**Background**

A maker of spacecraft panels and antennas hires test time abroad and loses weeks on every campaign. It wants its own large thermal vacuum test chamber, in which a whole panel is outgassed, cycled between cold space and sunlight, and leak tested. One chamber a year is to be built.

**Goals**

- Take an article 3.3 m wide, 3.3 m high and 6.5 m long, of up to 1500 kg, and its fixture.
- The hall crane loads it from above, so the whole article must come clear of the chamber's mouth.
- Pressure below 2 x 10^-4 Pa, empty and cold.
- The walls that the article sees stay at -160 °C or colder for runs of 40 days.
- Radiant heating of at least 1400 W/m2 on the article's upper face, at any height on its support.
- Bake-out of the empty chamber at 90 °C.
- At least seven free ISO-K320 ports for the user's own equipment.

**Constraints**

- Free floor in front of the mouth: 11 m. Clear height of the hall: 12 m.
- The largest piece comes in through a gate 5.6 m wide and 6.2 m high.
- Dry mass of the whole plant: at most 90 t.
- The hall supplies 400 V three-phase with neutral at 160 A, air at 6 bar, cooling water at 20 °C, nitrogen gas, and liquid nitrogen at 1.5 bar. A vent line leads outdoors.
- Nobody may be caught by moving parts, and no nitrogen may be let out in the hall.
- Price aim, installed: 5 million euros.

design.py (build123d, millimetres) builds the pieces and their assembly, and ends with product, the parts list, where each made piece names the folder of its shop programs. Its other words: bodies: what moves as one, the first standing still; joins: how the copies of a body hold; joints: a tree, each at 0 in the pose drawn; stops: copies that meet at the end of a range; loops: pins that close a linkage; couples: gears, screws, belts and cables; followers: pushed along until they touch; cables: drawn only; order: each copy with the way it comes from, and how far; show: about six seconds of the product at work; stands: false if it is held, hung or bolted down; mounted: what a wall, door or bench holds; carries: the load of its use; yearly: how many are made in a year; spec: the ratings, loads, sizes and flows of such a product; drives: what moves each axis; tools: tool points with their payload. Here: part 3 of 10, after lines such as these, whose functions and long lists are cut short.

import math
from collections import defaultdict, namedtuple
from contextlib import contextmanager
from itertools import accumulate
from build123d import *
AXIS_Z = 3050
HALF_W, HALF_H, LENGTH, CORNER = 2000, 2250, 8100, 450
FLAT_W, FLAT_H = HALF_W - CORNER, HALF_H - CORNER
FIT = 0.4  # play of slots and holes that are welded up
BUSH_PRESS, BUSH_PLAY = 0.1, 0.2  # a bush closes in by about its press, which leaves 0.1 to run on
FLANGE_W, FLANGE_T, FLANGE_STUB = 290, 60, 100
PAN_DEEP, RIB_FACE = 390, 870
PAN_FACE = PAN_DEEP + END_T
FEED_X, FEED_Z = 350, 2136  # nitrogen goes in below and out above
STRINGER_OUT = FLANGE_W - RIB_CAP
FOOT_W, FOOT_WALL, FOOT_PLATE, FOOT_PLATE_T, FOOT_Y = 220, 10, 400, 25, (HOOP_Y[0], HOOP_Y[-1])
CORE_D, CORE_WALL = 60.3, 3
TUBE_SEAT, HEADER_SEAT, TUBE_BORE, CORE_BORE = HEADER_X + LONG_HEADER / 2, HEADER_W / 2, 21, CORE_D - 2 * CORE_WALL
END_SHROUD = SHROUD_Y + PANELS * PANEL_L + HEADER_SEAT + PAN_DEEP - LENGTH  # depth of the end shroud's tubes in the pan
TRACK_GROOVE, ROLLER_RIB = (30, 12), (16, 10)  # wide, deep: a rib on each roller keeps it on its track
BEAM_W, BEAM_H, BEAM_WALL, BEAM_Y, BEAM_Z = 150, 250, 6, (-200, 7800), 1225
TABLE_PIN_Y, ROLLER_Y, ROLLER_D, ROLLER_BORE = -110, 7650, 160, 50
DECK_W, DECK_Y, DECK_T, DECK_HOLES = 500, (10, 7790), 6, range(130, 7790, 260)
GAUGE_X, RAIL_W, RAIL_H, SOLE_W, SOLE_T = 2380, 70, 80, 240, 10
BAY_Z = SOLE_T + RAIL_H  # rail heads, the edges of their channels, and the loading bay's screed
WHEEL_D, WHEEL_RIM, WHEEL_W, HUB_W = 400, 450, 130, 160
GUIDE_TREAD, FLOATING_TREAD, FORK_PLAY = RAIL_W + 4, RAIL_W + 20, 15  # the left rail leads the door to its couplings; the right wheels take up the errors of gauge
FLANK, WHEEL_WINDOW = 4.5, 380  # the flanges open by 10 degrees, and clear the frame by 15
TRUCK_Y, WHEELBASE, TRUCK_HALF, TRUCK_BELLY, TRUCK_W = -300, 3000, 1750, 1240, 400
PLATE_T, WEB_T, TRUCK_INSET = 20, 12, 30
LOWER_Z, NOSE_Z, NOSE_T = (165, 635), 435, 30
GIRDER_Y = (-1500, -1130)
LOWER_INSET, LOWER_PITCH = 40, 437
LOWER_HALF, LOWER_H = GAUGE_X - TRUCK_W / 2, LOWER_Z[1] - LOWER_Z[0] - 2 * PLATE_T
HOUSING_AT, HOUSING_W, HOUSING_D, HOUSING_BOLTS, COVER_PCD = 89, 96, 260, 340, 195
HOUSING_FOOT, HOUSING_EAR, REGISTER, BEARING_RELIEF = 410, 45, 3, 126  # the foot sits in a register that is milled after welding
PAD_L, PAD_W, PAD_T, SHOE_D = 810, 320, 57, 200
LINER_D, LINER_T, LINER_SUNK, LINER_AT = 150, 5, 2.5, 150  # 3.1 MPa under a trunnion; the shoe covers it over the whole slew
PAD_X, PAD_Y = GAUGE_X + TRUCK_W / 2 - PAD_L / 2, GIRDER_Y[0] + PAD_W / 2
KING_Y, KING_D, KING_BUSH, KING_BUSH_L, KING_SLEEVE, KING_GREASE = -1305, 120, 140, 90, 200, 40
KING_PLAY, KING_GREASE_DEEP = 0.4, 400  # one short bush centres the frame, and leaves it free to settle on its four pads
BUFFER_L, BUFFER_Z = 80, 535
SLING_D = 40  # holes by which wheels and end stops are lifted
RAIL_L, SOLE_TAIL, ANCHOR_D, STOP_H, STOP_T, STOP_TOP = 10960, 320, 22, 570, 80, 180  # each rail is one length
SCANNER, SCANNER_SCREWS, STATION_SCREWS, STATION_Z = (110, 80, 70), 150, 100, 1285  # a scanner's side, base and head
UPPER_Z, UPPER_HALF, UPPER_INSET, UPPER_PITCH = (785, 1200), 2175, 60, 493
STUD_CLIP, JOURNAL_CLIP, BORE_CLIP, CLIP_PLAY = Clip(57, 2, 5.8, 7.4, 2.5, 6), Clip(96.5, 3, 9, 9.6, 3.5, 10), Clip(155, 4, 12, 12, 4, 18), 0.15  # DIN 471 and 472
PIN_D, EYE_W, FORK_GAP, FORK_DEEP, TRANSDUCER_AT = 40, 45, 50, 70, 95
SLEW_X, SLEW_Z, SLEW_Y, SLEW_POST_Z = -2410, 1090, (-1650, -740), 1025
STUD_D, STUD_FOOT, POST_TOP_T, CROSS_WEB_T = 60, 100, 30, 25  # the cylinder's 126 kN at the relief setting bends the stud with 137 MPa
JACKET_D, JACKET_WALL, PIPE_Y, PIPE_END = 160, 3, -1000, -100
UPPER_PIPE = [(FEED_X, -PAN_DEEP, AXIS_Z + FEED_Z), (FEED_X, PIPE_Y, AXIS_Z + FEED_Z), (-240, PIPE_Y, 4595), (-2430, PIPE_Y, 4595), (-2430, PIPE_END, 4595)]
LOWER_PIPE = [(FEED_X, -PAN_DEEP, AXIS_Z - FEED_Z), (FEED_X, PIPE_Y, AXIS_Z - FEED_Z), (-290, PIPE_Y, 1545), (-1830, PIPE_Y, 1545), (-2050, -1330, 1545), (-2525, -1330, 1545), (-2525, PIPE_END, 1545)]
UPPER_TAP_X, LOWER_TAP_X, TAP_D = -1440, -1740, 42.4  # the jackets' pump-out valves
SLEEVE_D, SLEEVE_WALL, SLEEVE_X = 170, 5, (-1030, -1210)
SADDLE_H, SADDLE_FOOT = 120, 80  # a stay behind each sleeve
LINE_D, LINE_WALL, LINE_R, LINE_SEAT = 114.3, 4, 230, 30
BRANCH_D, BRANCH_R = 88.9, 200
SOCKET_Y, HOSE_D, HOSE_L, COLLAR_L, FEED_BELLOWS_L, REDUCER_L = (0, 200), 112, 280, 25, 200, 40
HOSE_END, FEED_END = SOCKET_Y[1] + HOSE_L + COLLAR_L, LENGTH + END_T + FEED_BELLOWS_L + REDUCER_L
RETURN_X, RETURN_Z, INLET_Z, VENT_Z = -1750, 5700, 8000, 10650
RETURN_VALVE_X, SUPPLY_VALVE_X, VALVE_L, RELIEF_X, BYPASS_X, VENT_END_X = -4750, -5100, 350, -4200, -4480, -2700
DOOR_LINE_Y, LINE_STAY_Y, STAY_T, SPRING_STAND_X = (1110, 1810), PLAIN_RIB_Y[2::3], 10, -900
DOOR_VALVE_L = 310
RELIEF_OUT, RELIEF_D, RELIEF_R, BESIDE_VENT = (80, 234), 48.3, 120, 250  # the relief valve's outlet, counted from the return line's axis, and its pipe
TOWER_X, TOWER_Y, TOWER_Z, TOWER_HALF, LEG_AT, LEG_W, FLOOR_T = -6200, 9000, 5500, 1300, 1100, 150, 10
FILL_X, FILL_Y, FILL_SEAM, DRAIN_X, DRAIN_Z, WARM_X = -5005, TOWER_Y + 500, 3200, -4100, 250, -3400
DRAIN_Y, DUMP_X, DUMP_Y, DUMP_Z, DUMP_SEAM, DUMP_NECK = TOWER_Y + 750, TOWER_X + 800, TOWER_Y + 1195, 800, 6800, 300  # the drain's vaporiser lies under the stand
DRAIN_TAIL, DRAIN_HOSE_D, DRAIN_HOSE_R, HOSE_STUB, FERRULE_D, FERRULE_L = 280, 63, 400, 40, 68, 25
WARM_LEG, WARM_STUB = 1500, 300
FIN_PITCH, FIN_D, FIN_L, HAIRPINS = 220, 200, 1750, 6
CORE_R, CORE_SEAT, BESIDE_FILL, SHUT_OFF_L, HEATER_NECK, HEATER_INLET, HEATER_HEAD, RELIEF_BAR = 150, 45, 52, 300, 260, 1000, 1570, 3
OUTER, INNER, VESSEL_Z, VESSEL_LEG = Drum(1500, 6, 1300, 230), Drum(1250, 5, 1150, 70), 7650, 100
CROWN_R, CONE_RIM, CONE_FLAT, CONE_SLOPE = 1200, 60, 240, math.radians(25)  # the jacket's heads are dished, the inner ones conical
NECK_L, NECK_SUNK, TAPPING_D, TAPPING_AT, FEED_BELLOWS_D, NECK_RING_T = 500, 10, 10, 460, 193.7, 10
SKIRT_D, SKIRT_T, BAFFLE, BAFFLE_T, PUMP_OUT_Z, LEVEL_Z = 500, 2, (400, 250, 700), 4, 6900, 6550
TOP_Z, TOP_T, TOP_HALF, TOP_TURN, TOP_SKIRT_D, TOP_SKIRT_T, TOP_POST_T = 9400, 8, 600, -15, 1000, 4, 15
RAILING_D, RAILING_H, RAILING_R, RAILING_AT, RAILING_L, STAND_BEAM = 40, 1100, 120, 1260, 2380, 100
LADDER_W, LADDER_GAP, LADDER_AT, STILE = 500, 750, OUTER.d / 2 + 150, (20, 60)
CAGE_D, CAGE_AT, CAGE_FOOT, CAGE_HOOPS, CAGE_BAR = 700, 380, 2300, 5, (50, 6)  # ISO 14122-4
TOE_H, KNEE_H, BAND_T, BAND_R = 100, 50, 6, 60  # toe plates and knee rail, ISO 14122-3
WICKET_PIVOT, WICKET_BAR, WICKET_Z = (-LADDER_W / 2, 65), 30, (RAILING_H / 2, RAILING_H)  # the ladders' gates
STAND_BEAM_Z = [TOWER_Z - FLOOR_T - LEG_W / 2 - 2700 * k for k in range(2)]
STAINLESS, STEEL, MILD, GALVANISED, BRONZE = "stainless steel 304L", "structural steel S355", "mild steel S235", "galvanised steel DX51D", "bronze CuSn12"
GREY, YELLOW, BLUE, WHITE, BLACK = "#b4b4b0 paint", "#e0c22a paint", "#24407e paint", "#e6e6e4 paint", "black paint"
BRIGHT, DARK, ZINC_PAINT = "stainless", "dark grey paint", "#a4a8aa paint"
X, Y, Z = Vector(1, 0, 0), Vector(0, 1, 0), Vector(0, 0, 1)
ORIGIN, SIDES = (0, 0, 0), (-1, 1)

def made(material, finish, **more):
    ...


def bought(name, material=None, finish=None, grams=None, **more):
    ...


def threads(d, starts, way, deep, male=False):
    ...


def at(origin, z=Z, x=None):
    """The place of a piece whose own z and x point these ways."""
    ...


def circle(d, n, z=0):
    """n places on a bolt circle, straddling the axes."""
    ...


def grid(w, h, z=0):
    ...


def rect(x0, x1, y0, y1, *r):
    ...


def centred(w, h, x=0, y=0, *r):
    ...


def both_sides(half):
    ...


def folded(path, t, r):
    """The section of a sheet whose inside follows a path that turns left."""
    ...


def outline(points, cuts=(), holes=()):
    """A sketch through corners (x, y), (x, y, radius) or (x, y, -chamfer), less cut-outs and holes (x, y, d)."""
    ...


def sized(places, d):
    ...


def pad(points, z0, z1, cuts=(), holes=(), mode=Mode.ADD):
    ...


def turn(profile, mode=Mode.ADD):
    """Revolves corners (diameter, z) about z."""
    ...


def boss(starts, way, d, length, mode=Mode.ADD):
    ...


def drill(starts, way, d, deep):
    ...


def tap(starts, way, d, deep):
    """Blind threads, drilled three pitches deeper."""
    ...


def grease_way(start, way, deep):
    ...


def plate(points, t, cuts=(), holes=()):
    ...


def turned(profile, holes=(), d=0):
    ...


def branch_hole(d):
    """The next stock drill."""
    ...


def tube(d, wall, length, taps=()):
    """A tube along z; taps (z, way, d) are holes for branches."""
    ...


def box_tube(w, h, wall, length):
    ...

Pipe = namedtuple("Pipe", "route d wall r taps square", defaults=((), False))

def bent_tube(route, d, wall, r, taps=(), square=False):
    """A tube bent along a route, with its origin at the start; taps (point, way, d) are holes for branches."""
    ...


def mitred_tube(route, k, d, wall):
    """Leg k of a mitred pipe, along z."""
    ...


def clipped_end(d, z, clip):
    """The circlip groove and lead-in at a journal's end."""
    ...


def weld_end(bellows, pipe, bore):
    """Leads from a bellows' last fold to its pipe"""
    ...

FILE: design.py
@made(STAINLESS, "dark grey steel")
def make_table_deck():
    return plate(rect(-DECK_W / 2, DECK_W / 2, *DECK_Y, 10), DECK_T, holes=[(s * 180, y, 13.5) for s in SIDES for y in DECK_HOLES])


@made(STAINLESS, BRIGHT)
def make_table_roller():
    hub, (wide, high) = BEAM_W / 2 - BEAM_WALL - 1, ROLLER_RIB
    half = [(ROLLER_D + 2 * high, wide / 2 - 2), (ROLLER_D, wide / 2), (ROLLER_D, 50, -3), (70, 50), (70, hub)]
    return turned([(ROLLER_BORE, -hub), *[(d, -z, *r) for d, z, *r in half[::-1]], *half, (ROLLER_BORE, hub, -1)])


@made("PEEK", "#b8a888 plastic")
def make_roller_bush():
    """Runs dry; the beam's walls keep it in when the cold loosens it"""
    bore, seat = PIN_D + BUSH_PLAY, ROLLER_BORE + BUSH_PRESS
    return turned([(bore, -65, -1), (seat, -65, -1), (seat, 65), (bore, 65, -1)])


# ======== The door's jacketed nitrogen pipes: each leg is a core inside a jacket


def core_route(route):
    return [(route[0][0], -END_SHROUD - HEADER_SEAT, route[0][2]), *route[1:]]


def jacket(route, k, tap_x=None):
    with BuildPart() as piece:
        add(mitred_tube(route, k, JACKET_D, JACKET_WALL))
        if tap_x:
            drill([(0, 0, route[k][0] - tap_x)], Y, branch_hole(TAP_D), JACKET_D)
    return piece.part


def core(route, k):
    return mitred_tube(core_route(route), k, CORE_D, CORE_WALL)


@made(STAINLESS, BRIGHT)
def make_upper_jacket_stub():
    return jacket(UPPER_PIPE, 0)


@made(STAINLESS, BRIGHT)
def make_upper_core_stub():
    return core(UPPER_PIPE, 0)


@made(STAINLESS, BRIGHT)
def make_upper_jacket_slant():
    return jacket(UPPER_PIPE, 1)


@made(STAINLESS, BRIGHT)
def make_upper_core_slant():
    return core(UPPER_PIPE, 1)


@made(STAINLESS, BRIGHT)
def make_upper_jacket_run():
    return jacket(UPPER_PIPE, 2, UPPER_TAP_X)


@made(STAINLESS, BRIGHT)
def make_upper_core_run():
    return core(UPPER_PIPE, 2)


@made(STAINLESS, BRIGHT)
def make_upper_jacket_return():
    return jacket(UPPER_PIPE, 3)


@made(STAINLESS, BRIGHT)
def make_upper_core_return():
    return core(UPPER_PIPE, 3)


@made(STAINLESS, BRIGHT)
def make_lower_jacket_stub():
    return jacket(LOWER_PIPE, 0)


@made(STAINLESS, BRIGHT)
def make_lower_core_stub():
    return core(LOWER_PIPE, 0)


@made(STAINLESS, BRIGHT)
def make_lower_jacket_slant():
    return jacket(LOWER_PIPE, 1)


@made(STAINLESS, BRIGHT)
def make_lower_core_slant():
    return core(LOWER_PIPE, 1)


@made(STAINLESS, BRIGHT)
def make_lower_jacket_run():
    return jacket(LOWER_PIPE, 2, LOWER_TAP_X)


@made(STAINLESS, BRIGHT)
def make_jacket_sleeve():
    return tube(SLEEVE_D, SLEEVE_WALL, SLEEVE_X[0] - SLEEVE_X[1])


@made(STAINLESS, GREY)
def make_jacket_stay():
    """A saddle on the door's level rib, which keeps the pipe's nose in line with its socket; the pipe's axis is the origin"""
    rib, half, slant = -PIPE_Y - RIB_FACE, SADDLE_H / 2, SADDLE_H - SADDLE_FOOT
    return plate([(0, -half), (rib, -half), (rib, half - slant), (rib - slant, half), (0, half)], STAY_T, holes=[(0, 0, SLEEVE_D)])


@made(STAINLESS, BRIGHT)
def make_lower_core_run():
    return core(LOWER_PIPE, 2)


@made(STAINLESS, BRIGHT)
def make_lower_jacket_jog():
    return jacket(LOWER_PIPE, 3)


@made(STAINLESS, BRIGHT)
def make_lower_core_jog():
    return core(LOWER_PIPE, 3)


@made(STAINLESS, BRIGHT)
def make_lower_jacket_front():
    return jacket(LOWER_PIPE, 4)


@made(STAINLESS, BRIGHT)
def make_lower_core_front():
    return core(LOWER_PIPE, 4)


@made(STAINLESS, BRIGHT)
def make_lower_jacket_return():
    return jacket(LOWER_PIPE, 5)


@made(STAINLESS, BRIGHT)
def make_lower_core_return():
    return core(LOWER_PIPE, 5)


@made("G10 laminate", "#9aa86a plastic")
def make_core_spacer():
    """Keeps the cold core in the middle of its jacket, which it meets with three tips only"""
    tip = 10
    return plate([(x, y, tip) for x, y, _ in circle(JACKET_D - 2 * JACKET_WALL - 1 + 2 * tip, 3)], 6, holes=[(0, 0, CORE_D + 0.2)])


@bought("vacuum jacket pump-out and relief valve, weld end DN32", "stainless steel 304", BRIGHT, 700)
def make_jacket_valve():
    return turned([(0, 0), (TAP_D, 0), (TAP_D, 45), (62, 45), (62, 75), (48, 75), (48, 100, 5), (0, 100)])


SEAL_AT, SEAL_L, TIP_L, BAYONET_D = SOCKET_Y[0] + 93 - PIPE_END, 6, 28, 69.6


@made(STAINLESS, BRIGHT, threads=threads(60, [(0, 0, SEAL_AT + SEAL_L + 3)], Z, TIP_L - 13, male=True))
def make_coupling_nose():
    """Closes the jacket; its bayonet enters the socket as the door shuts."""
    neck, tip = SEAL_AT + SEAL_L, SEAL_AT + SEAL_L + TIP_L - 10
    return turned([(CORE_BORE, 0), (JACKET_D, 0), (JACKET_D, 12), (100, 45), (BAYONET_D, 45), (BAYONET_D, SEAL_AT), (62, SEAL_AT), (62, neck), (57.7, neck), (57.7, neck + 3), (60, neck + 3), (60, tip, -1), (CORE_BORE, tip)])


@made(BRONZE, "bronze", threads=threads(60, [ORIGIN], Z, TIP_L))
def make_coupling_tip():
    return turned([(60, 0), (BAYONET_D, 0), (BAYONET_D, 15), (63, TIP_L), (60, TIP_L)])


@bought("spring-energised PTFE seal 62 x 70 x 6, cryogenic", "PTFE", "white plastic", 8, flexible=True)
def make_coupling_seal():
    """Its two thin lips open toward the nitrogen, and press 0.25 each on nose and socket."""
    outer, inner = ([(66 + s * wide, z) for wide, z in ((3.8, 0), (3.8, 2), (4.5, 5), (3.8, SEAL_L), (2.4, SEAL_L), (1.6, 1.5))] for s in (1, -1))
    return turned(outer + inner[::-1])


@made(STAINLESS, BRIGHT)
def make_coupling_socket():
    length = SOCKET_Y[1] - SOCKET_Y[0]
    return turned([(90, 0), (120, 0), (120, length), (80, length), (80, length - 45), (70, length - 55), (70, 25)])


def socket_bracket(route):
    return plate(both_sides([(80, route[-1][0] + HALF_W + FLANGE_W), (80, 80, 60)]), 12, holes=[(0, 0, 120 + FIT)])


@made(STAINLESS, GREY)
def make_upper_socket_bracket():
    return socket_bracket(UPPER_PIPE)


@made(STAINLESS, GREY)
def make_lower_socket_bracket():
    return socket_bracket(LOWER_PIPE)


@made("stainless steel 316L", "dark grey steel")
def make_line_bellows():
    return turned(rect(BRANCH_D - 2 * LINE_WALL, HOSE_D, 0, HOSE_L))


@made(STAINLESS, BRIGHT)
def make_bellows_collar():
    return weld_end(HOSE_D, BRANCH_D, BRANCH_D - 2 * LINE_WALL)


# ======== Nitrogen lines and separator. The lines are drawn without the lagging that they get on site


@made(STAINLESS, BRIGHT)
def make_rear_feed_pipe():
    return tube(CORE_D, CORE_WALL, PAN_FACE + FEED_BELLOWS_L - END_SHROUD - HEADER_SEAT + 10)


@made("stainless steel 316L", BRIGHT)
def make_feed_bellows():
    return turned(rect(JACKET_D - 2 * JACKET_WALL, FEED_BELLOWS_D, 0, FEED_BELLOWS_L))


@made(STAINLESS, BRIGHT)
def make_feed_reducer():
    return turned([(CORE_D + FIT, 0), (FEED_BELLOWS_D, 0), (FEED_BELLOWS_D, 10), (LINE_D, 20), (LINE_D, REDUCER_L), (LINE_D - 2 * LINE_WALL, REDUCER_L), (CORE_D + FIT, 10)])


def crown_at(r=0, inset=0):
    """The height of the jacket's head over the separator's middle, this far from the axis."""
    centre = OUTER.half - math.sqrt((CROWN_R - OUTER.knuckle) ** 2 - (OUTER.d / 2 - OUTER.knuckle) ** 2)
    return centre + math.sqrt((CROWN_R - inset) ** 2 - r**2)


def cone_at(r):
    """The height of an inner head's inside over its rim."""
    return CONE_RIM + (INNER.d / 2 - INNER.t - r) * math.tan(CONE_SLOPE)


LOW_FEED, HIGH_FEED, NECK_FOOT = AXIS_Z - FEED_Z, AXIS_Z + FEED_Z, INNER.half + cone_at(CONE_FLAT / 2)
INLET_X, SKIRT_FOOT, TOP_SKIRT_FOOT = TOWER_X + INNER.d / 2 - 20, crown_at(SKIRT_D / 2, OUTER.t), crown_at(TOP_SKIRT_D / 2 - TOP_SKIRT_T)
DOWNCOMER = [(TOWER_X, TOWER_Y, LOW_FEED + 2 * LINE_R), (TOWER_X, TOWER_Y, LOW_FEED), (SUPPLY_VALVE_X - VALVE_L / 2, TOWER_Y, LOW_FEED)]
SUPPLY = [(-FEED_X, FEED_END, LOW_FEED), (-FEED_X, TOWER_Y, LOW_FEED), (SUPPLY_VALVE_X + VALVE_L / 2, TOWER_Y, LOW_FEED)]
RISER = [(-FEED_X, FEED_END, HIGH_FEED), (-FEED_X, TOWER_Y, HIGH_FEED), (RETURN_X, TOWER_Y, HIGH_FEED), (RETURN_X, TOWER_Y, INLET_Z), (RETURN_X - 500, TOWER_Y, INLET_Z)]
(LOW_X, _, LOW_Z), (HIGH_X, _, HIGH_Z) = LOWER_PIPE[-1], UPPER_PIPE[-1]
DOOR_SUPPLY = [(LOW_X, HOSE_END, LOW_Z), (LOW_X, DOOR_LINE_Y[0], LOW_Z), (LOW_X, DOOR_LINE_Y[0], LOW_FEED), (LOW_X, DOOR_LINE_Y[1], LOW_FEED)]
DOOR_RETURN = [(HIGH_X, HOSE_END, HIGH_Z), (HIGH_X, DOOR_LINE_Y[0], HIGH_Z), (HIGH_X, DOOR_LINE_Y[0], RETURN_Z), (RETURN_X, DOOR_LINE_Y[0], RETURN_Z), (RETURN_X, DOOR_LINE_Y[1], RETURN_Z)]
VENT = [(TOWER_X, TOWER_Y, VESSEL_Z + NECK_FOOT + NECK_L), (TOWER_X, TOWER_Y, VENT_Z), (VENT_END_X, TOWER_Y, VENT_Z)]  # the building's vent line goes on from here
FILL = [(FILL_X, FILL_Y, FILL_SEAM), (FILL_X, FILL_Y, LOW_FEED), (FILL_X + 450, FILL_Y, LOW_FEED), (FILL_X + 450, FILL_Y + 300, LOW_FEED)]
FILL_ELBOW = [(FILL_X, TOWER_Y + CORE_SEAT, INLET_Z), (FILL_X, FILL_Y, INLET_Z), (FILL_X, FILL_Y, INLET_Z - 2 * CORE_R)]
DRAIN = [(DRAIN_X, TOWER_Y, LOW_FEED - CORE_SEAT), (DRAIN_X, TOWER_Y, DRAIN_Z), (DRAIN_X, TOWER_Y + DRAIN_TAIL, DRAIN_Z)]
DRAIN_HOSE = [DRAIN[-1], (DRAIN_X, DRAIN_Y, DRAIN_Z), (DUMP_X + DUMP_NECK + SHUT_OFF_L, DRAIN_Y, DRAIN_Z)]
WARM_GAS = [(WARM_X + x, TOWER_Y + CORE_SEAT + SHUT_OFF_L + y, LOW_FEED) for x, y in ((0, 0), (0, WARM_STUB), (WARM_LEG, WARM_STUB), (WARM_LEG, 2 * WARM_STUB))]
DUMP_ELBOW = [(DUMP_X, TOWER_Y + CORE_SEAT, VENT_Z), (DUMP_X, DUMP_Y, VENT_Z), (DUMP_X, DUMP_Y, DUMP_SEAM)]  # it joins the vent far above the liquid
SUPPLY_TAPS = [((x, TOWER_Y, LOW_FEED), way, d) for x, way, d in ((LOW_X, -Y, BRANCH_D), (WARM_X, Y, CORE_D), (DRAIN_X, -Z, CORE_D))]
DOWNCOMER_PIPE = Pipe(DOWNCOMER, LINE_D, LINE_WALL, LINE_R)
SUPPLY_PIPE = Pipe(SUPPLY, LINE_D, LINE_WALL, LINE_R, SUPPLY_TAPS)
RISER_PIPE = Pipe(RISER, LINE_D, LINE_WALL, LINE_R, [((RETURN_X, TOWER_Y, RETURN_Z), -Y, BRANCH_D)])
DOOR_SUPPLY_PIPE = Pipe(DOOR_SUPPLY, BRANCH_D, LINE_WALL, BRANCH_R)
DOOR_RETURN_PIPE = Pipe(DOOR_RETURN, BRANCH_D, LINE_WALL, BRANCH_R)
VENT_PIPE = Pipe(VENT, LINE_D, LINE_WALL, LINE_R, [((DUMP_X, TOWER_Y, VENT_Z), Y, CORE_D), ((BYPASS_X, TOWER_Y, VENT_Z), -Z, BRANCH_D)])
FILL_PIPE = Pipe(FILL, CORE_D, CORE_WALL, CORE_R)
FILL_ELBOW_PIPE = Pipe(FILL_ELBOW, CORE_D, CORE_WALL, CORE_R)
DRAIN_PIPE = Pipe(DRAIN, CORE_D, CORE_WALL, CORE_R)
WARM_GAS_PIPE = Pipe(WARM_GAS, CORE_D, CORE_WALL, CORE_R)
DUMP_ELBOW_PIPE = Pipe(DUMP_ELBOW, CORE_D, CORE_WALL, CORE_R)
RELIEF = [(RELIEF_X, TOWER_Y + y, z) for y, z in ((RELIEF_OUT[0], INLET_Z + RELIEF_OUT[1]), (BESIDE_VENT, INLET_Z + RELIEF_OUT[1]), (BESIDE_VENT, VENT_Z))] + [(VENT_END_X, TOWER_Y + BESIDE_VENT, VENT_Z)]
RELIEF_PIPE = Pipe(RELIEF, RELIEF_D, CORE_WALL, RELIEF_R)


@made(STAINLESS, BRIGHT)
def make_downcomer():
    return tube(LINE_D, LINE_WALL, VESSEL_Z - NECK_FOOT - NECK_L - DOWNCOMER[0][2])


@made(STAINLESS, BRIGHT)
def make_downcomer_elbow():
    return bent_tube(*DOWNCOMER_PIPE)


@made(STAINLESS, BRIGHT)
def make_supply_line():
    return bent_tube(*SUPPLY_PIPE)


@made(STAINLESS, BRIGHT)
def make_riser():
    return bent_tube(*RISER_PIPE)


@made(STAINLESS, BRIGHT)
def make_riser_run():
    start = RISER[-1][0]
    return tube(LINE_D, LINE_WALL, start - RETURN_VALVE_X - VALVE_L / 2, [(start - RELIEF_X, X, TAP_D), (start - BYPASS_X, X, BRANCH_D)])


@made(STAINLESS, BRIGHT)
def make_vent_bypass():
    """Lets the gas of cooling down and of warming up go past the separator."""
    return tube(BRANCH_D, LINE_WALL, VENT_Z - INLET_Z - 2 * LINE_SEAT)


@made(STAINLESS, BRIGHT)
def make_door_line_run():
    return tube(BRANCH_D, LINE_WALL, TOWER_Y - LINE_SEAT - DOOR_LINE_Y[1] - DOOR_VALVE_L)


@made(STAINLESS, BRIGHT)
def make_separator_inlet():
    return tube(LINE_D, LINE_WALL, RETURN_VALVE_X - VALVE_L / 2 - INLET_X, [(FILL_X - INLET_X, X, CORE_D)])


@made(STAINLESS, BRIGHT)
def make_fill_line():
    return bent_tube(*FILL_PIPE)


@made(STAINLESS, BRIGHT)
def make_fill_riser():
    return tube(CORE_D, CORE_WALL, FILL_ELBOW[-1][2] - FILL_SEAM)

@made(STAINLESS, BRIGHT)
def make_fill_elbow():
    return bent_tube(*FILL_ELBOW_PIPE)


@made(STAINLESS, WHITE)
def make_fill_line_stay():
    """A guide on the stand's beam, in which the line slides as it shrinks; an air tube and a cable go up beside it."""
    beam = TOWER_X + LEG_AT - STAND_BEAM / 2 - FILL_X
    return plate([(beam, -75), (55, -75, 50), (55, 75, 50), (beam, 75)], 10, holes=[(0, 0, CORE_D + 2), *[(0, s * BESIDE_FILL, 16) for s in SIDES]])


@made(STAINLESS, BRIGHT)
def make_drain_line():
    return bent_tube(*DRAIN_PIPE)


@bought("corrugated metal hose DN50 with braid, cryogenic, PN 16, 1000 long, weld ends 60.3 x 3, least bend radius 320", "stainless steel 316L", BRIGHT, 2600)
def make_drain_hose():
    """Its quarter loop lets the supply line move against the anchored vaporiser"""
    start, corner, end = (Vector(p) - Vector(DRAIN_HOSE[0]) for p in DRAIN_HOSE)
    fitting = HOSE_STUB + FERRULE_L
    stub = turned([(CORE_BORE, 0), (CORE_D, 0), (CORE_D, HOSE_STUB), (FERRULE_D, HOSE_STUB), (FERRULE_D, fitting), (CORE_BORE, fitting)])
    braid = bent_tube([start + Y * fitting, corner, end + X * fitting], DRAIN_HOSE_D, (DRAIN_HOSE_D - CORE_BORE) / 2, DRAIN_HOSE_R)
    with BuildPart() as hose:
        add([at(start, Y) * stub, Pos(Y * fitting) * braid, at(end, X) * stub])
    return hose.part


@made(STAINLESS, BRIGHT)
def make_warm_gas_line():
    """Its long leg bends as the supply line moves against the anchored heater"""
    return bent_tube(*WARM_GAS_PIPE)


@bought("ambient air vaporiser, lying, 19 m of finned stainless tube, 150 Nm3/h of nitrogen, inlet orifice 4, weld ends DN50", "stainless steel 304", "aluminium", 150000)
def make_drain_vaporiser():
    """It lies lower than the shrouds, and boils their 500 l off in three hours"""
    low, high, outlet = DRAIN_Z, DRAIN_Z + FIN_PITCH, DUMP_Y - DRAIN_Y
    rows = [-FIN_PITCH * k for k in range(HAIRPINS)]
    socket = turned([(CORE_BORE, -10), (76, -10), (76, 60), (CORE_D + FIT, 60), (CORE_D + FIT, 0), (CORE_BORE, 0)])  # the riser stands in it
    with BuildPart() as unit:
        with BuildSketch(Plane.YZ.offset(-90)):
            with Locations(*[(y, z) for y in rows for z in (low, high)]):
                for lean in range(0, 180, 45):
                    Rectangle(FIN_D, 3, rotation=lean)
        extrude(amount=180 - FIN_L)
        for x in (-65, 65 - FIN_L):  # frames and feet
            pad(rect(x - 3, x + 3, rows[-1] - 60, 60), 0, high + 60)
            pad(rect(x - 50, x + 50, rows[-1] - 130, 130), 0, 8, holes=[(x, y, 14) for y in (rows[-1] - 100, 100)])
        for wall, mode in ((0, Mode.ADD), (CORE_WALL, Mode.SUBTRACT)):
            boss([(0, rows[-1] - 50 + wall, low)], Y, 76 - 2 * wall, 100 - rows[-1] - 2 * wall, mode)
            boss([(0, rows[-1] - 50 + wall, high)], Y, 76 - 2 * wall, 100 - rows[-1] - 2 * wall + outlet, mode)
            boss([(0, 0, low)], X, CORE_D - 2 * wall, DUMP_NECK, mode)
            boss([(0, outlet, high)], Z, CORE_D - 2 * wall, DUMP_Z - high, mode)
            boss([(0, y, z) for y in rows for z in (low, high)], -X, 30 - 2 * wall, FIN_L, mode)
            boss([(-FIN_L, y, low - 25 + wall) for y in rows], Z, 42 - 2 * wall, FIN_PITCH + 50 - 2 * wall, mode)
        with Locations((0, outlet, DUMP_Z)):
            add(socket)
    return unit.part


@made(STAINLESS, BRIGHT)
def make_drain_vent_riser():
    return tube(CORE_D, CORE_WALL, DUMP_ELBOW[-1][2] - DUMP_Z)


@made(STAINLESS, BRIGHT)
def make_drain_vent_elbow():
    return bent_tube(*DUMP_ELBOW_PIPE)


@bought("remote oxygen sensor for the room monitor, with sounder and weld-on bracket, 4-20 mA 24 V", "stainless steel 304", BRIGHT, 900)
def make_oxygen_sensor():
    with BuildPart() as sensor:
        pad(centred(100, 140), 0, 4)
        pad(centred(80, 100, 0, 0, 8), 4, 60)
        boss([(0, -50, 35)], -Y, 36, 35)  # cell
    return sensor.part


@made(STAINLESS, BRIGHT)
def make_door_supply_line():
    return bent_tube(*DOOR_SUPPLY_PIPE)


@made(STAINLESS, BRIGHT)
def make_door_return_line():
    return bent_tube(*DOOR_RETURN_PIPE)


@made(STAINLESS, BRIGHT)
def make_vent_line():
    return bent_tube(*VENT_PIPE)


@made(STAINLESS, BRIGHT)
def make_relief_pipe():
    """Kept apart from the vent line, so that ice there can't shut it too; the building has to lead it on outdoors"""
    return bent_tube(*RELIEF_PIPE)


@made(STAINLESS, BRIGHT)
def make_relief_pipe_stay():
    """A saddle under the vent line, in which the relief pipe lies loose; the relief pipe's axis is the origin"""
    shape = rect(-RELIEF_D / 2 - 20, BESIDE_VENT + LINE_D / 2 + 20, -LINE_D / 2 - 25, -5)
    return plate(shape, STAY_T, holes=[(0, 0, RELIEF_D), (BESIDE_VENT, 0, LINE_D)])


@made(STAINLESS, GREY)
def make_supply_line_stay():
    reach = FEED_Z - LOW_X - HALF_W - FLAT_H - STRINGER_OUT * math.sqrt(2)  # to the rib's slant
    return plate([(-65, 0), (-65, -90, 20), (reach + 90, -90), (reach, 0)], STAY_T, holes=[(0, 0, BRANCH_D)])


@made(STAINLESS, GREY)
def make_return_line_stay():
    foot, reach = AXIS_Z + HALF_H + STRINGER_OUT - RETURN_Z, -RETURN_X - FLAT_W
    return plate([(-60, 0), (-60, -70), (reach - 90, foot), (reach + 50, foot), (60, 0)], STAY_T, holes=[(0, 0, BRANCH_D)])


@made(STAINLESS, GREY)
def make_riser_stay():
    """A shelf on the rear wall's rib, on which the line slides as it shrinks"""
    reach = TOWER_Y - (LENGTH - PAN_DEEP + RIB_FACE)
    return plate([(-95, 40), (-95, -30, 20), (reach, -100), (reach, 0), (-75, 0, 5), (-75, 40)], STAY_T)


@bought("variable spring pipe stand, 0.6 kN, 25 travel, with G10 slide plate", MILD, "zinc steel", 14000)
def make_pipe_stand():
    top = LOW_FEED - LINE_D / 2
    with BuildPart() as stand:
        pad(centred(200, 200, 0, 0, 10), 0, 10, holes=sized(grid(150, 150), 14))  # for M12 anchors
        turn([(0, 10), (76, 10), (76, top - 300), (115, top - 300), (115, top - 80), (40, top - 80), (40, top - 20), (0, top - 20)])
        pad(centred(120, 120), top - 20, top)
    return stand.part


Globe = namedtuple("Globe", "d wall length body bonnet actuator seat lift newtons")
GLOBE100, GLOBE50 = Globe(LINE_D, LINE_WALL, VALVE_L, 190, 520, 300, 90, 30, 6000), Globe(CORE_D, CORE_WALL, SHUT_OFF_L, 130, 400, 220, 50, 20, 3000)
GLOBE80 = Globe(BRANCH_D, LINE_WALL, DOOR_VALVE_L, 165, 450, 240, 70, 25, 4500)
BRIDGE_T, DISC_T, DISC_LAP, STEM_D, PISTON_AT = 6, 12, 5, 16, 70
CONTROL_VALVE = "cryogenic globe valve DN100, weld ends, long bonnet, air actuator, shut by its spring"
DOOR_VALVE = "cryogenic globe valve DN80, weld ends, long bonnet, air actuator, shut by its spring, with end switch"
SHUT_OFF_VALVE = "cryogenic globe valve DN50, weld ends, long bonnet, air actuator, shut by its spring"


def globe_body(globe):
    """The flow runs along x, and up through the seat in the bridge; the long bonnet keeps the gland warm."""
    d, wall, length, body, bonnet, actuator, seat, lift, _ = globe
    ledge = seat / 2 + 2 * DISC_LAP
    bridge = [(-ledge, body), (-ledge, 0), (ledge + BRIDGE_T, 0), (ledge + BRIDGE_T, -body)]
    with BuildPart() as valve:
        stem = [(0.4 * body, body / 2 + 35), (0.4 * body, bonnet)]
        turn([(0, -body / 2), (body, -body / 2, -body / 5), (body, body / 2 + 15), *stem, (actuator, bonnet + 20, -15), (actuator, bonnet + 180, -30), (0, bonnet + 180)])
        boss([(-length / 2, 0, 0)], X, d, length)
        with BuildPart(mode=Mode.SUBTRACT):
            turn(rect(0, 0.8 * body, -0.32 * body, 0.4 * body))
            boss([(-length / 2, 0, 0)], X, d - 2 * wall, length)
            extrude(Plane.XZ * outline(bridge + [(-x, -BRIDGE_T - z) for x, z in bridge]), amount=body, both=True, mode=Mode.SUBTRACT)
        drill([ORIGIN], -Z, seat, BRIDGE_T)
        drill([ORIGIN], Z, STEM_D, bonnet + PISTON_AT)
        drill([(0, 0, bonnet + PISTON_AT - 1)], Z, actuator - 30, lift + DISC_T + 1)
    return valve.part


def globe_plug(globe):
    """Disc, stem and the actuator's piston."""
    disc, stem, piston, top = globe.seat + 2 * DISC_LAP, STEM_D - 0.1, globe.actuator - 30.2, globe.bonnet + PISTON_AT
    return turned([(0, 0), (disc, 0), (disc, DISC_T, -3), (stem, DISC_T), (stem, top), (piston, top), (piston, top + DISC_T), (0, top + DISC_T)])


@bought(CONTROL_VALVE, "stainless steel 304", "#2a78c0 paint", 78000)
def make_nitrogen_valve_body():
    return globe_body(GLOBE100)


@bought(CONTROL_VALVE, "stainless steel 304", BRIGHT, 7000)
def make_nitrogen_valve_plug():
    return globe_plug(GLOBE100)


@bought(DOOR_VALVE, "stainless steel 304", "#2a78c0 paint", 48000)
def make_door_valve_body():
    return globe_body(GLOBE80)


@bought(DOOR_VALVE, "stainless steel 304", BRIGHT, 5000)
def make_door_valve_plug():
    return globe_plug(GLOBE80)


@bought("cryogenic swing check valve DN80, weld ends", "stainless steel 304", BRIGHT, 19000)
def make_door_check_valve():
    """It lets gas out of the door's shroud, and none back to the open coupling; its flap is left out"""
    d, wall, length, body, *_ = GLOBE80
    with BuildPart() as valve:
        turn([(0, -0.4 * body), (body, -0.4 * body, -20), (body, 0.5 * body), (body + 40, 0.5 * body), (body + 40, 0.7 * body), (0, 0.7 * body)])
        boss([(-length / 2, 0, 0)], X, d, length)
        turn(rect(0, 0.8 * body, -0.3 * body, 0.5 * body), Mode.SUBTRACT)
        drill([(-length / 2, 0, 0)], X, d - 2 * wall, length)
    return valve.part


@bought(SHUT_OFF_VALVE, "stainless steel 304", "#4a7a24 paint", 22300)
def make_isolating_valve_body():
    return globe_body(GLOBE50)


@bought(SHUT_OFF_VALVE, "stainless steel 304", BRIGHT, 3700)
def make_isolating_valve_plug():
    return globe_plug(GLOBE50)


@bought("nitrogen flow heater, weld ends DN50, 400 V 18 kW with thermostat and thermal cut-out", "stainless steel 304", BRIGHT, 170000)
def make_gas_heater():
    with BuildPart() as heater:
        for x, d, length in ((-150, 320, 1300), (1150, 170, 200), (1190, 300, 50), (1350, 280, HEATER_HEAD - 1350)):  # lagged vessel, neck, flanges, terminal head
            boss([(x, 0, LOW_FEED)], X, d, length)
        for x in (100, 900):
            pad(centred(60, 120, x), 0, LOW_FEED)
            pad(centred(160, 400, x), 0, 12, holes=[(x, s * 160, 18) for s in SIDES])
        nozzles = (((0, 0, LOW_FEED), -Y), ((HEATER_INLET, 0, LOW_FEED), Z))
        for start, way in nozzles:
            boss([start], way, CORE_D, HEATER_NECK)
            drill([start], way, CORE_BORE, HEATER_NECK)
        drill([(-80, 0, LOW_FEED)], X, 160, 1160)
        boss([(1080, y, LOW_FEED + z) for y, z, _ in circle(100, 6)], -X, 16, 1100)  # elements
    return heater.part


@bought(f"cryogenic relief valve DN32, weld ends, {RELIEF_BAR} bar", "stainless steel 304", BRIGHT, 3000)
def make_relief_valve():
    with BuildPart() as valve:
        turn([(0, 150), (32, 150), (32, 0), (TAP_D, 0), (TAP_D, 140), (75, 140), (75, 220), (50, 230), (50, 320, 10), (0, 320)])
        boss([(0, 0, 185)], Y, 50, 80)
    return valve.part


def drum_shell(drum, *taps):
    return tube(drum.d, drum.t, 2 * drum.half, [(z - VESSEL_Z + drum.half, X, d) for z, d in taps])


@made(STAINLESS, WHITE)
def make_separator_shell():
    return drum_shell(OUTER, (INLET_Z, FEED_BELLOWS_D), (PUMP_OUT_Z, TAP_D))


@bought("dished head DIN 28013, 1500 x 6, with centre hole", STAINLESS, WHITE, 113000)
def make_separator_head():
    ring, high = OUTER.d / 2 - OUTER.knuckle, crown_at() - OUTER.half
    lean = math.degrees(math.acos(ring / (CROWN_R - OUTER.knuckle)))
    with BuildPart() as head:
        with BuildSketch(Plane.XZ):
            for inset, mode in ((0, Mode.ADD), (OUTER.t, Mode.SUBTRACT)):
                with BuildLine():
                    CenterArc((ring, 0), OUTER.knuckle - inset, 0, lean)
                    CenterArc((0, high - CROWN_R), CROWN_R - inset, lean, 90 - lean)
                    Polyline((0, high - inset), (0, 0), (OUTER.d / 2 - inset, 0))
                make_face(mode=mode)
            Rectangle(FEED_BELLOWS_D + FIT, OUTER.d, mode=Mode.SUBTRACT)
        revolve(axis=Axis.Z)
    return head.part


@made(STAINLESS, BRIGHT)
def make_inner_shell():
    return drum_shell(INNER, (INLET_Z, LINE_D))  # 3200 l, run half full


@made(STAINLESS, BRIGHT)
def make_inner_head():
    bore, top = INNER.d / 2 - INNER.t, cone_at(CONE_FLAT / 2)
    inside = [(bore, 0), (bore, CONE_RIM), (CONE_FLAT / 2, top), (branch_hole(LINE_D) / 2, top)]
    return turned([(2 * r, *rest) for r, *rest in folded(inside, INNER.t, INNER.knuckle)])


@made(STAINLESS, BRIGHT)
def make_inlet_baffle():
    """The returning mixture strikes it: the liquid runs down, and the gas goes up."""
    w, deep, high = BAFFLE
    return plate(folded(both_sides([(BAFFLE_T - w / 2, 0), (BAFFLE_T - w / 2, BAFFLE_T - deep)]), BAFFLE_T, 2 * BAFFLE_T), high)


@made(STAINLESS, BRIGHT)
def make_inner_skirt():
    """Carries the inner vessel, and lets only 40 W through; the hole joins its inside to the jacket's vacuum."""
    length = SKIRT_FOOT - INNER.half - cone_at(SKIRT_D / 2 - SKIRT_T) - INNER.t / math.cos(CONE_SLOPE)
    return tube(SKIRT_D, SKIRT_T, length, [(100, X, TAP_D)])


@made(STAINLESS, BRIGHT)
def make_separator_neck():
    return tube(LINE_D, LINE_WALL, NECK_L, [(TAPPING_AT, X, TAPPING_D)])


@made(STAINLESS, BRIGHT)
def make_neck_ring():
    return turned(rect(LINE_D + FIT, FEED_BELLOWS_D, 0, NECK_RING_T))


@bought("differential pressure level transmitter, 300 mbar, 4-20 mA 24 V, with valve manifold and weld-on bracket", "stainless steel 304", BLUE, 5500)
def make_level_transmitter():
    with BuildPart() as unit:  # its tappings face up and down along y
        pad(centred(70, 120), 0, 6)
        pad(centred(60, 40), 6, 35)
        pad(centred(90, 100, 0, 0, 6), 35, 85)
        turn([(0, 85), (50, 85), (50, 110), (90, 110), (90, 200, -6), (0, 200)])
    return unit.part


@made(STAINLESS, WHITE)
def make_separator_leg():
    return box_tube(VESSEL_LEG, VESSEL_LEG, 5, VESSEL_Z - OUTER.half + 400 - TOWER_Z)


@made(MILD, WHITE)
def make_stand_leg():
    return box_tube(LEG_W, LEG_W, 6, TOWER_Z - FLOOR_T - FOOT_PLATE_T)


@made(MILD, WHITE)
def make_stand_beam():
    return box_tube(STAND_BEAM, LEG_W, 5, 2 * LEG_AT - LEG_W)


@made(MILD, WHITE)
def make_stand_joist():
    return box_tube(STAND_BEAM, LEG_W, 5, 2 * LEG_AT - STAND_BEAM)


@made(MILD, "grey paint")
def make_stand_floor():
    fill_slot = centred(2 * (TOWER_X + TOWER_HALF - FILL_X) + 90, 130, TOWER_HALF, FILL_Y - TOWER_Y, 30)
    return plate(centred(2 * TOWER_HALF, 2 * TOWER_HALF), FLOOR_T, [fill_slot], [(0, 0, 200), (DUMP_X - TOWER_X, DUMP_Y - TOWER_Y, CORE_D + 6)])


def railing(length):
    return Pipe([ORIGIN, (0, 0, RAILING_H), (length, 0, RAILING_H), (length, 0, 0)], RAILING_D, 3, RAILING_R, square=True)


STAND_LADDER_X = RAILING_L / 2 - LADDER_GAP + 300


def band(right, left, front, half, high):
    """A strip on edge that runs round a floor, from one side of the ladder to the other."""
    return plate(folded([(right, -front), (half, -front), (half, half), (-half, half), (-half, -front), (left, -front)], BAND_T, BAND_R), high)


def stand_band(high):
    out = RAILING_AT + RAILING_D / 2
    return band(STAND_LADDER_X + LADDER_W / 2 + STILE[0], STAND_LADDER_X - LADDER_W / 2 - STILE[0], out, out, high)


@made(MILD, WHITE)
def make_railing():
    return bent_tube(*railing(RAILING_L))


@made(MILD, WHITE)
def make_short_railing():
    return bent_tube(*railing(RAILING_L - LADDER_GAP))


@made(MILD, WHITE)
def make_knee_rail():
    return stand_band(KNEE_H)


@made(MILD, WHITE)
def make_stand_toe_plate():
    return stand_band(TOE_H)


@made(STAINLESS, WHITE)
def make_platform_skirt():
    return tube(TOP_SKIRT_D, TOP_SKIRT_T, TOP_Z - TOP_T - VESSEL_Z - TOP_SKIRT_FOOT)


@made(MILD, "grey paint")
def make_platform_floor():
    edge, half = LADDER_AT + STILE[1] / 2, TOP_HALF + STILE[1] / 2
    return plate(rect(-half, half, -edge, half, 100), TOP_T, [centred(LADDER_W + STILE[0] + FIT, 2 * STILE[1], 0, -edge)], [(0, 0, FEED_BELLOWS_D + 50)])


TOP_RAIL = Pipe(both_sides([((LADDER_W + STILE[0]) / 2, -LADDER_AT, 0), (TOP_HALF, -LADDER_AT, 0), (TOP_HALF, TOP_HALF, 0)]), RAILING_D, 3, RAILING_R, square=True)


@made(MILD, WHITE)
def make_platform_rail():
    return bent_tube(*TOP_RAIL)


@made(MILD, WHITE)
def make_platform_toe_plate():
    end = LADDER_W / 2 + STILE[0]
    with BuildPart() as toe:
        add(band(end, -end, LADDER_AT, TOP_HALF, TOE_H))
        with Locations((455, TOP_HALF, 0)):
            Box(50, 40, 32, mode=Mode.SUBTRACT)  # an impulse tube passes here
    return toe.part


@made(MILD, WHITE)
def make_platform_post():
    top = RAILING_H + RAILING_D
    return plate([(-90, 0), (0, 0), (0, top), (-50, top, 20)], TOP_POST_T, [centred(RAILING_D, RAILING_D + FIT, 0, k * RAILING_H / 2) for k in (1, 2)])


def ladder(climb, levels, reach):
    """It is climbed from -y. One stile carries the pin of the gate, and the other stops it."""
    x, y = WICKET_PIVOT
    with BuildPart() as piece:
        for stile in (s * LADDER_W / 2 for s in SIDES):
            pad(centred(*STILE, stile), 0, climb + RAILING_H + 50)
            for z in levels:  # wall brackets
                pad(centred(STILE[0], reach, stile, reach / 2), z - 40, z + 40)
        boss([(-LADDER_W / 2, 0, z) for z in range(climb, 100, -275)], X, 28, LADDER_W)
        low, high = (climb + z + s * (WICKET_BAR + 5.1) for s, z in zip(SIDES, WICKET_Z))
        for z in (low, high):
            pad(rect(x - STILE[0] / 2, x + STILE[0] / 2, 0, y + 15), z - 5, z + 5)
        boss([(x, y, low)], Z, 12, high - low)
        pad(rect(-x - STILE[0] / 2, -x + STILE[0] / 2, 0, y - WICKET_BAR / 2), (low + high) / 2 - 40, (low + high) / 2 + 40)
    return piece.part


def wicket():
    """A gate that opens toward the floor only, and that the spring in its hinge shuts."""
    low, high = WICKET_Z
    half = WICKET_BAR / 2
    with BuildPart() as gate:
        extrude(Plane.XZ * outline(rect(0, LADDER_W + half, low - half, high + half), [rect(half, LADDER_W - half, low + half, high - half)]), amount=half, both=True)
        boss([(0, 0, low - WICKET_BAR)], Z, WICKET_BAR + 6, high - low + 2 * WICKET_BAR)
        drill([(0, 0, low - WICKET_BAR)], Z, 12.2, high)
    return gate.part


STAND_LADDER = "fixed steel ladder ISO 14122-4, 500 wide, 6.65 m, with safety cage, side rail and self-closing gate"
SEPARATOR_LADDER = "fixed steel ladder ISO 14122-4, 500 wide, 5.05 m, with fall arrest rail EN 353-1 and self-closing gate"


@bought(STAND_LADDER, MILD, WHITE, 140000)
def make_stand_ladder():
    (wide, t), top = CAGE_BAR, TOWER_Z + RAILING_H
    levels = [CAGE_FOOT + (top - CAGE_FOOT) * k / (CAGE_HOOPS - 1) for k in range(CAGE_HOOPS)]
    with BuildPart() as piece:
        add(ladder(TOWER_Z, STAND_BEAM_Z, TOWER_HALF + STILE[1] / 2 - LEG_AT - STAND_BEAM / 2))
        with BuildSketch(*[Plane.XY.offset(z) for z in levels]):  # hoops
            for grown, mode in ((2 * t, Mode.ADD), (0, Mode.SUBTRACT)):
                with Locations((0, -CAGE_AT)):
                    Circle((CAGE_D + grown) / 2, mode=mode)
                    Rectangle(LADDER_W + grown, CAGE_AT, align=(Align.CENTER, Align.MIN), mode=mode)
        extrude(amount=wide)
        with BuildSketch(Plane.XY.offset(CAGE_FOOT)):  # uprights
            with Locations((0, -CAGE_AT)):
                with PolarLocations(CAGE_D / 2 - 1, 5, 180, 180, endpoint=True):
                    Rectangle(t, wide)
        extrude(amount=top + wide - CAGE_FOOT)
        pad(rect(LADDER_W / 2, TOWER_HALF - STAND_LADDER_X, 0, WICKET_BAR), top - WICKET_BAR / 2, top + WICKET_BAR / 2)  # side rail
    return piece.part


@bought(STAND_LADDER, MILD, WHITE, 5000)
def make_stand_gate():
    return wicket()


@bought(SEPARATOR_LADDER, MILD, WHITE, 70000)
def make_separator_ladder():
    climb = TOP_Z - TOWER_Z
    with BuildPart() as piece:
        add(ladder(climb, (1400, 3200), 250))
        drill([(0, LADDER_AT, 0)], Z, OUTER.d, climb)
        tee = both_sides([(4, 0), (4, -20), (20, -20), (20, -26)])  # the arrester's rail, on one stile
        pad([(x + LADDER_W / 2, y - STILE[1] / 2) for x, y in tee], 600, climb + RAILING_H + 50)
    return piece.part


@bought(SEPARATOR_LADDER, MILD, WHITE, 5000)
def make_platform_gate():
    return wicket()


# ======== Rails. Each lies sunk in a steel channel, which keeps a way open for the wheels' flanges; the loading bay is screeded up to the channels' edges


RAIL_FLANK = [(RAIL_W / 2, RAIL_H / 2 - 35), (RAIL_W / 2, RAIL_H / 2 - 4), (RAIL_W / 2 - 4, RAIL_H / 2)]


@made(STEEL, "dark grey steel")
def make_rail():
    """Square bar, whose head is milled straight and to width, within 0.1, once it is welded into its channel."""
    return plate(both_sides([(RAIL_H / 2, -RAIL_H / 2), (RAIL_H / 2, RAIL_FLANK[0][1]), *RAIL_FLANK]), RAIL_L)


@made(MILD, "grey paint")
def make_rail_sole():
    half, length = SOLE_W / 2, RAIL_L + SOLE_TAIL
    with BuildPart() as channel:  # z runs toward the front
        pad(both_sides([(half, 0), (half, BAY_Z), (half - SOLE_T, BAY_Z), (half - SOLE_T, SOLE_T)]), 0, length)
        drill([(s * 75, 0, z) for s in SIDES for z in range(40, length, 800)], Y, ANCHOR_D, SOLE_T)  # for M20 anchors
    return channel.part


STOP_HOLES = [(s * SCANNER_SCREWS / 2 - STOP_TOP / 2, STOP_H, STOP_T / 2) for s in SIDES]


@made(STEEL, YELLOW, threads=threads(12, [(0, BUFFER_Z - SOLE_T, STOP_T / 2)], -X, 30) + threads(8, STOP_HOLES, -Y, 14))
def make_end_stop():
    with BuildPart() as stop:
        pad([(0, 0), (0, STOP_H), (-STOP_TOP, STOP_H), (-250, 0)], 0, STOP_T, holes=[(-100, 380, SLING_D)])
        tap([(0, BUFFER_Z - SOLE_T, STOP_T / 2)], -X, 12, 30)
        tap(STOP_HOLES, -Y, 8, 14)
    return stop.part


@bought("rubber crane buffer 80 x 80, M12 stud", "rubber NR", "black rubber", 600, threads=threads(12, [ORIGIN], -Z, 22, male=True))
def make_buffer():
    return turned([(0, -22), (12, -22), (12, 0), (80, 0), (72, BUFFER_L, 15), (0, BUFFER_L)])


# ======== Lower frame


@made(STEEL, YELLOW)
def make_truck_top_plate():
    return plate(centred(TRUCK_W, 2 * TRUCK_HALF), PLATE_T)


@made(STEEL, YELLOW)
def make_truck_bottom_plate():
    return plate(centred(TRUCK_W, 2 * TRUCK_BELLY), PLATE_T)


NOSE_STEP = NOSE_Z + NOSE_T - LOWER_Z[0] - PLATE_T


@made(STEEL, YELLOW)
def make_truck_web():
    return plate(both_sides([(TRUCK_BELLY, 0), (TRUCK_BELLY, NOSE_STEP), (TRUCK_HALF, NOSE_STEP), (TRUCK_HALF, LOWER_H)]), WEB_T)


@made(STEEL, YELLOW)
def make_axle_seat():
    shape = rect(-TRUCK_W / 2, TRUCK_W / 2, TRUCK_BELLY - WHEELBASE / 2, TRUCK_HALF - WHEELBASE / 2)
    with BuildPart() as seat:
        pad(shape, 0, NOSE_T, [centred(WHEEL_W + 20, WHEEL_WINDOW, 0, 0, 15)], sized(grid(2 * HOUSING_AT + HOUSING_W, HOUSING_BOLTS), 20))
        pad(centred(TRUCK_W, HOUSING_FOOT + 0.2), 0, REGISTER, mode=Mode.SUBTRACT)
    return seat.part


@made(STEEL, YELLOW)
def make_nose_plate():
    return plate(rect(-TRUCK_W / 2, TRUCK_W / 2, 0, LOWER_Z[1] - NOSE_Z), WEB_T)


@made(STEEL, YELLOW)
def make_truck_bulkhead():
    head = BAY_Z - LOWER_Z[0]  # its fork straddles the rail and guards against derailing
    prong = [(RAIL_W / 2 + FORK_PLAY, head + 5), (RAIL_W / 2 + FORK_PLAY, head - 22), (HUB_W / 2, head - 22), (HUB_W / 2, 0)]
    return plate(both_sides(prong + [(TRUCK_W / 2, 0), (TRUCK_W / 2, NOSE_Z - LOWER_Z[0])]), WEB_T)


def diaphragm(wide, high):
    """Keeps a box girder square; its corners are cut off to clear the long seams"""
    return plate(rect(0, wide, 0, high, -20), WEB_T)


@made(STEEL, YELLOW)
def make_truck_diaphragm():
    return diaphragm(TRUCK_W - 2 * TRUCK_INSET - 2 * WEB_T, LOWER_H)


@made(STEEL, YELLOW)
def make_lower_diaphragm():
    return diaphragm(GIRDER_Y[1] - GIRDER_Y[0] - 2 * LOWER_INSET - 2 * WEB_T, LOWER_H)


@made(STEEL, YELLOW)
def make_lower_stiffener():
    return plate(rect(0, TRUCK_INSET, 0, LOWER_H), WEB_T)


@made(STEEL, YELLOW)
def make_nose_stiffener():
    return plate(rect(0, TRUCK_INSET, 0, LOWER_H - NOSE_STEP), WEB_T)


@made(STEEL, YELLOW)
def make_lower_girder_flange():
    return plate(rect(-LOWER_HALF, LOWER_HALF, *GIRDER_Y), PLATE_T, holes=[(0, KING_Y, KING_D + FIT)])


@made(STEEL, YELLOW)
def make_lower_girder_web():
    return plate(rect(-LOWER_HALF - TRUCK_INSET, LOWER_HALF + TRUCK_INSET, 0, LOWER_H), WEB_T)


@made(STEEL, YELLOW)
def make_slide_pad():
    """The four pads' pockets are milled level on the welded frame. A liner lies loose in each, and is changed with the upper frame jacked up by 5."""
    with BuildPart() as piece:
        pad(centred(PAD_L, PAD_W), 0, PAD_T)
        drill([(-LINER_AT, 0, PAD_T)], -Z, LINER_D + FIT, LINER_SUNK)
    return piece.part


@made(STEEL, BLACK)
def make_girder_doubler():
    half = PAD_X - PAD_L / 2 - 20
    return plate(rect(-half, half, GIRDER_Y[0] + 20, GIRDER_Y[1] - 20), 30, holes=[(0, KING_Y, KING_D + FIT)])


@made(STEEL, "steel")
def make_king_pin():
    seat, top, d = LOWER_Z[1] + 30 - LOWER_Z[0], UPPER_Z[1] + 11 - LOWER_Z[0], KING_D - KING_PLAY
    collar = UPPER_Z[0] - 13 - LOWER_Z[0]  # 3 under the sleeve: it keeps the bush in
    with BuildPart() as piece:
        turn([(0, 0), (KING_D, 0, -2), (KING_D, seat), (150, seat), (150, collar), (d, collar), (d, top - 6), (d - 6, top), (0, top)])
        tap([(0, 0, top)], -Z, 16, 32)  # takes an eye bolt for fitting
        grease_way((KING_GREASE, 0, top), -Z, KING_GREASE_DEEP)
        drill([(KING_GREASE, 0, top - KING_GREASE_DEEP + 8)], X, 6, KING_D / 2)  # into the bush
    return piece.part


@made(STEEL, YELLOW)
def make_king_pin_cap():
    return turned(rect(17.5, KING_SLEEVE - 20, 0, 15), [(KING_GREASE, 0, 0)], 25)


SLEW_POST_H = SLEW_POST_Z - POST_TOP_T - LOWER_Z[1]


@made(STEEL, YELLOW)
def make_slew_post_cheek():
    return plate([(-125, 0), (215, 0), (215, 130), (130, SLEW_POST_H), (-110, SLEW_POST_H)], PLATE_T)


@made(STEEL, YELLOW)
def make_slew_post_web():
    return plate(rect(-80, 80, 0, SLEW_POST_H), PLATE_T)


@made(STEEL, YELLOW)
def make_slew_post_gusset():
    return plate([(0, 0), (130, 0), (15, SLEW_POST_H), (0, SLEW_POST_H)], PLATE_T)


@made(STEEL, YELLOW)
def make_slew_post_top():
    return plate(rect(-120, 135, -125, 115, 20), POST_TOP_T, holes=[(0, 0, STUD_FOOT + FIT)])


@made(STEEL, "steel")
def make_slew_stud():
    seat, d = SLEW_Z - EYE_W / 2 - 0.5 - SLEW_POST_Z, STUD_D - 0.1
    return turned([(0, -POST_TOP_T), (STUD_FOOT, -POST_TOP_T, -2), (STUD_FOOT, 0), (130, 0), (130, seat - 22), (80, seat - 10), (80, seat), (d, seat, 2), *clipped_end(d, seat + EYE_W + 1, STUD_CLIP)])


# ======== Wheels and travel drives. z runs along the axle from the wheel's middle


def key_shape(key):
    with BuildSketch() as shape:
        SlotOverall(key.length, key.w)
    return shape.sketch
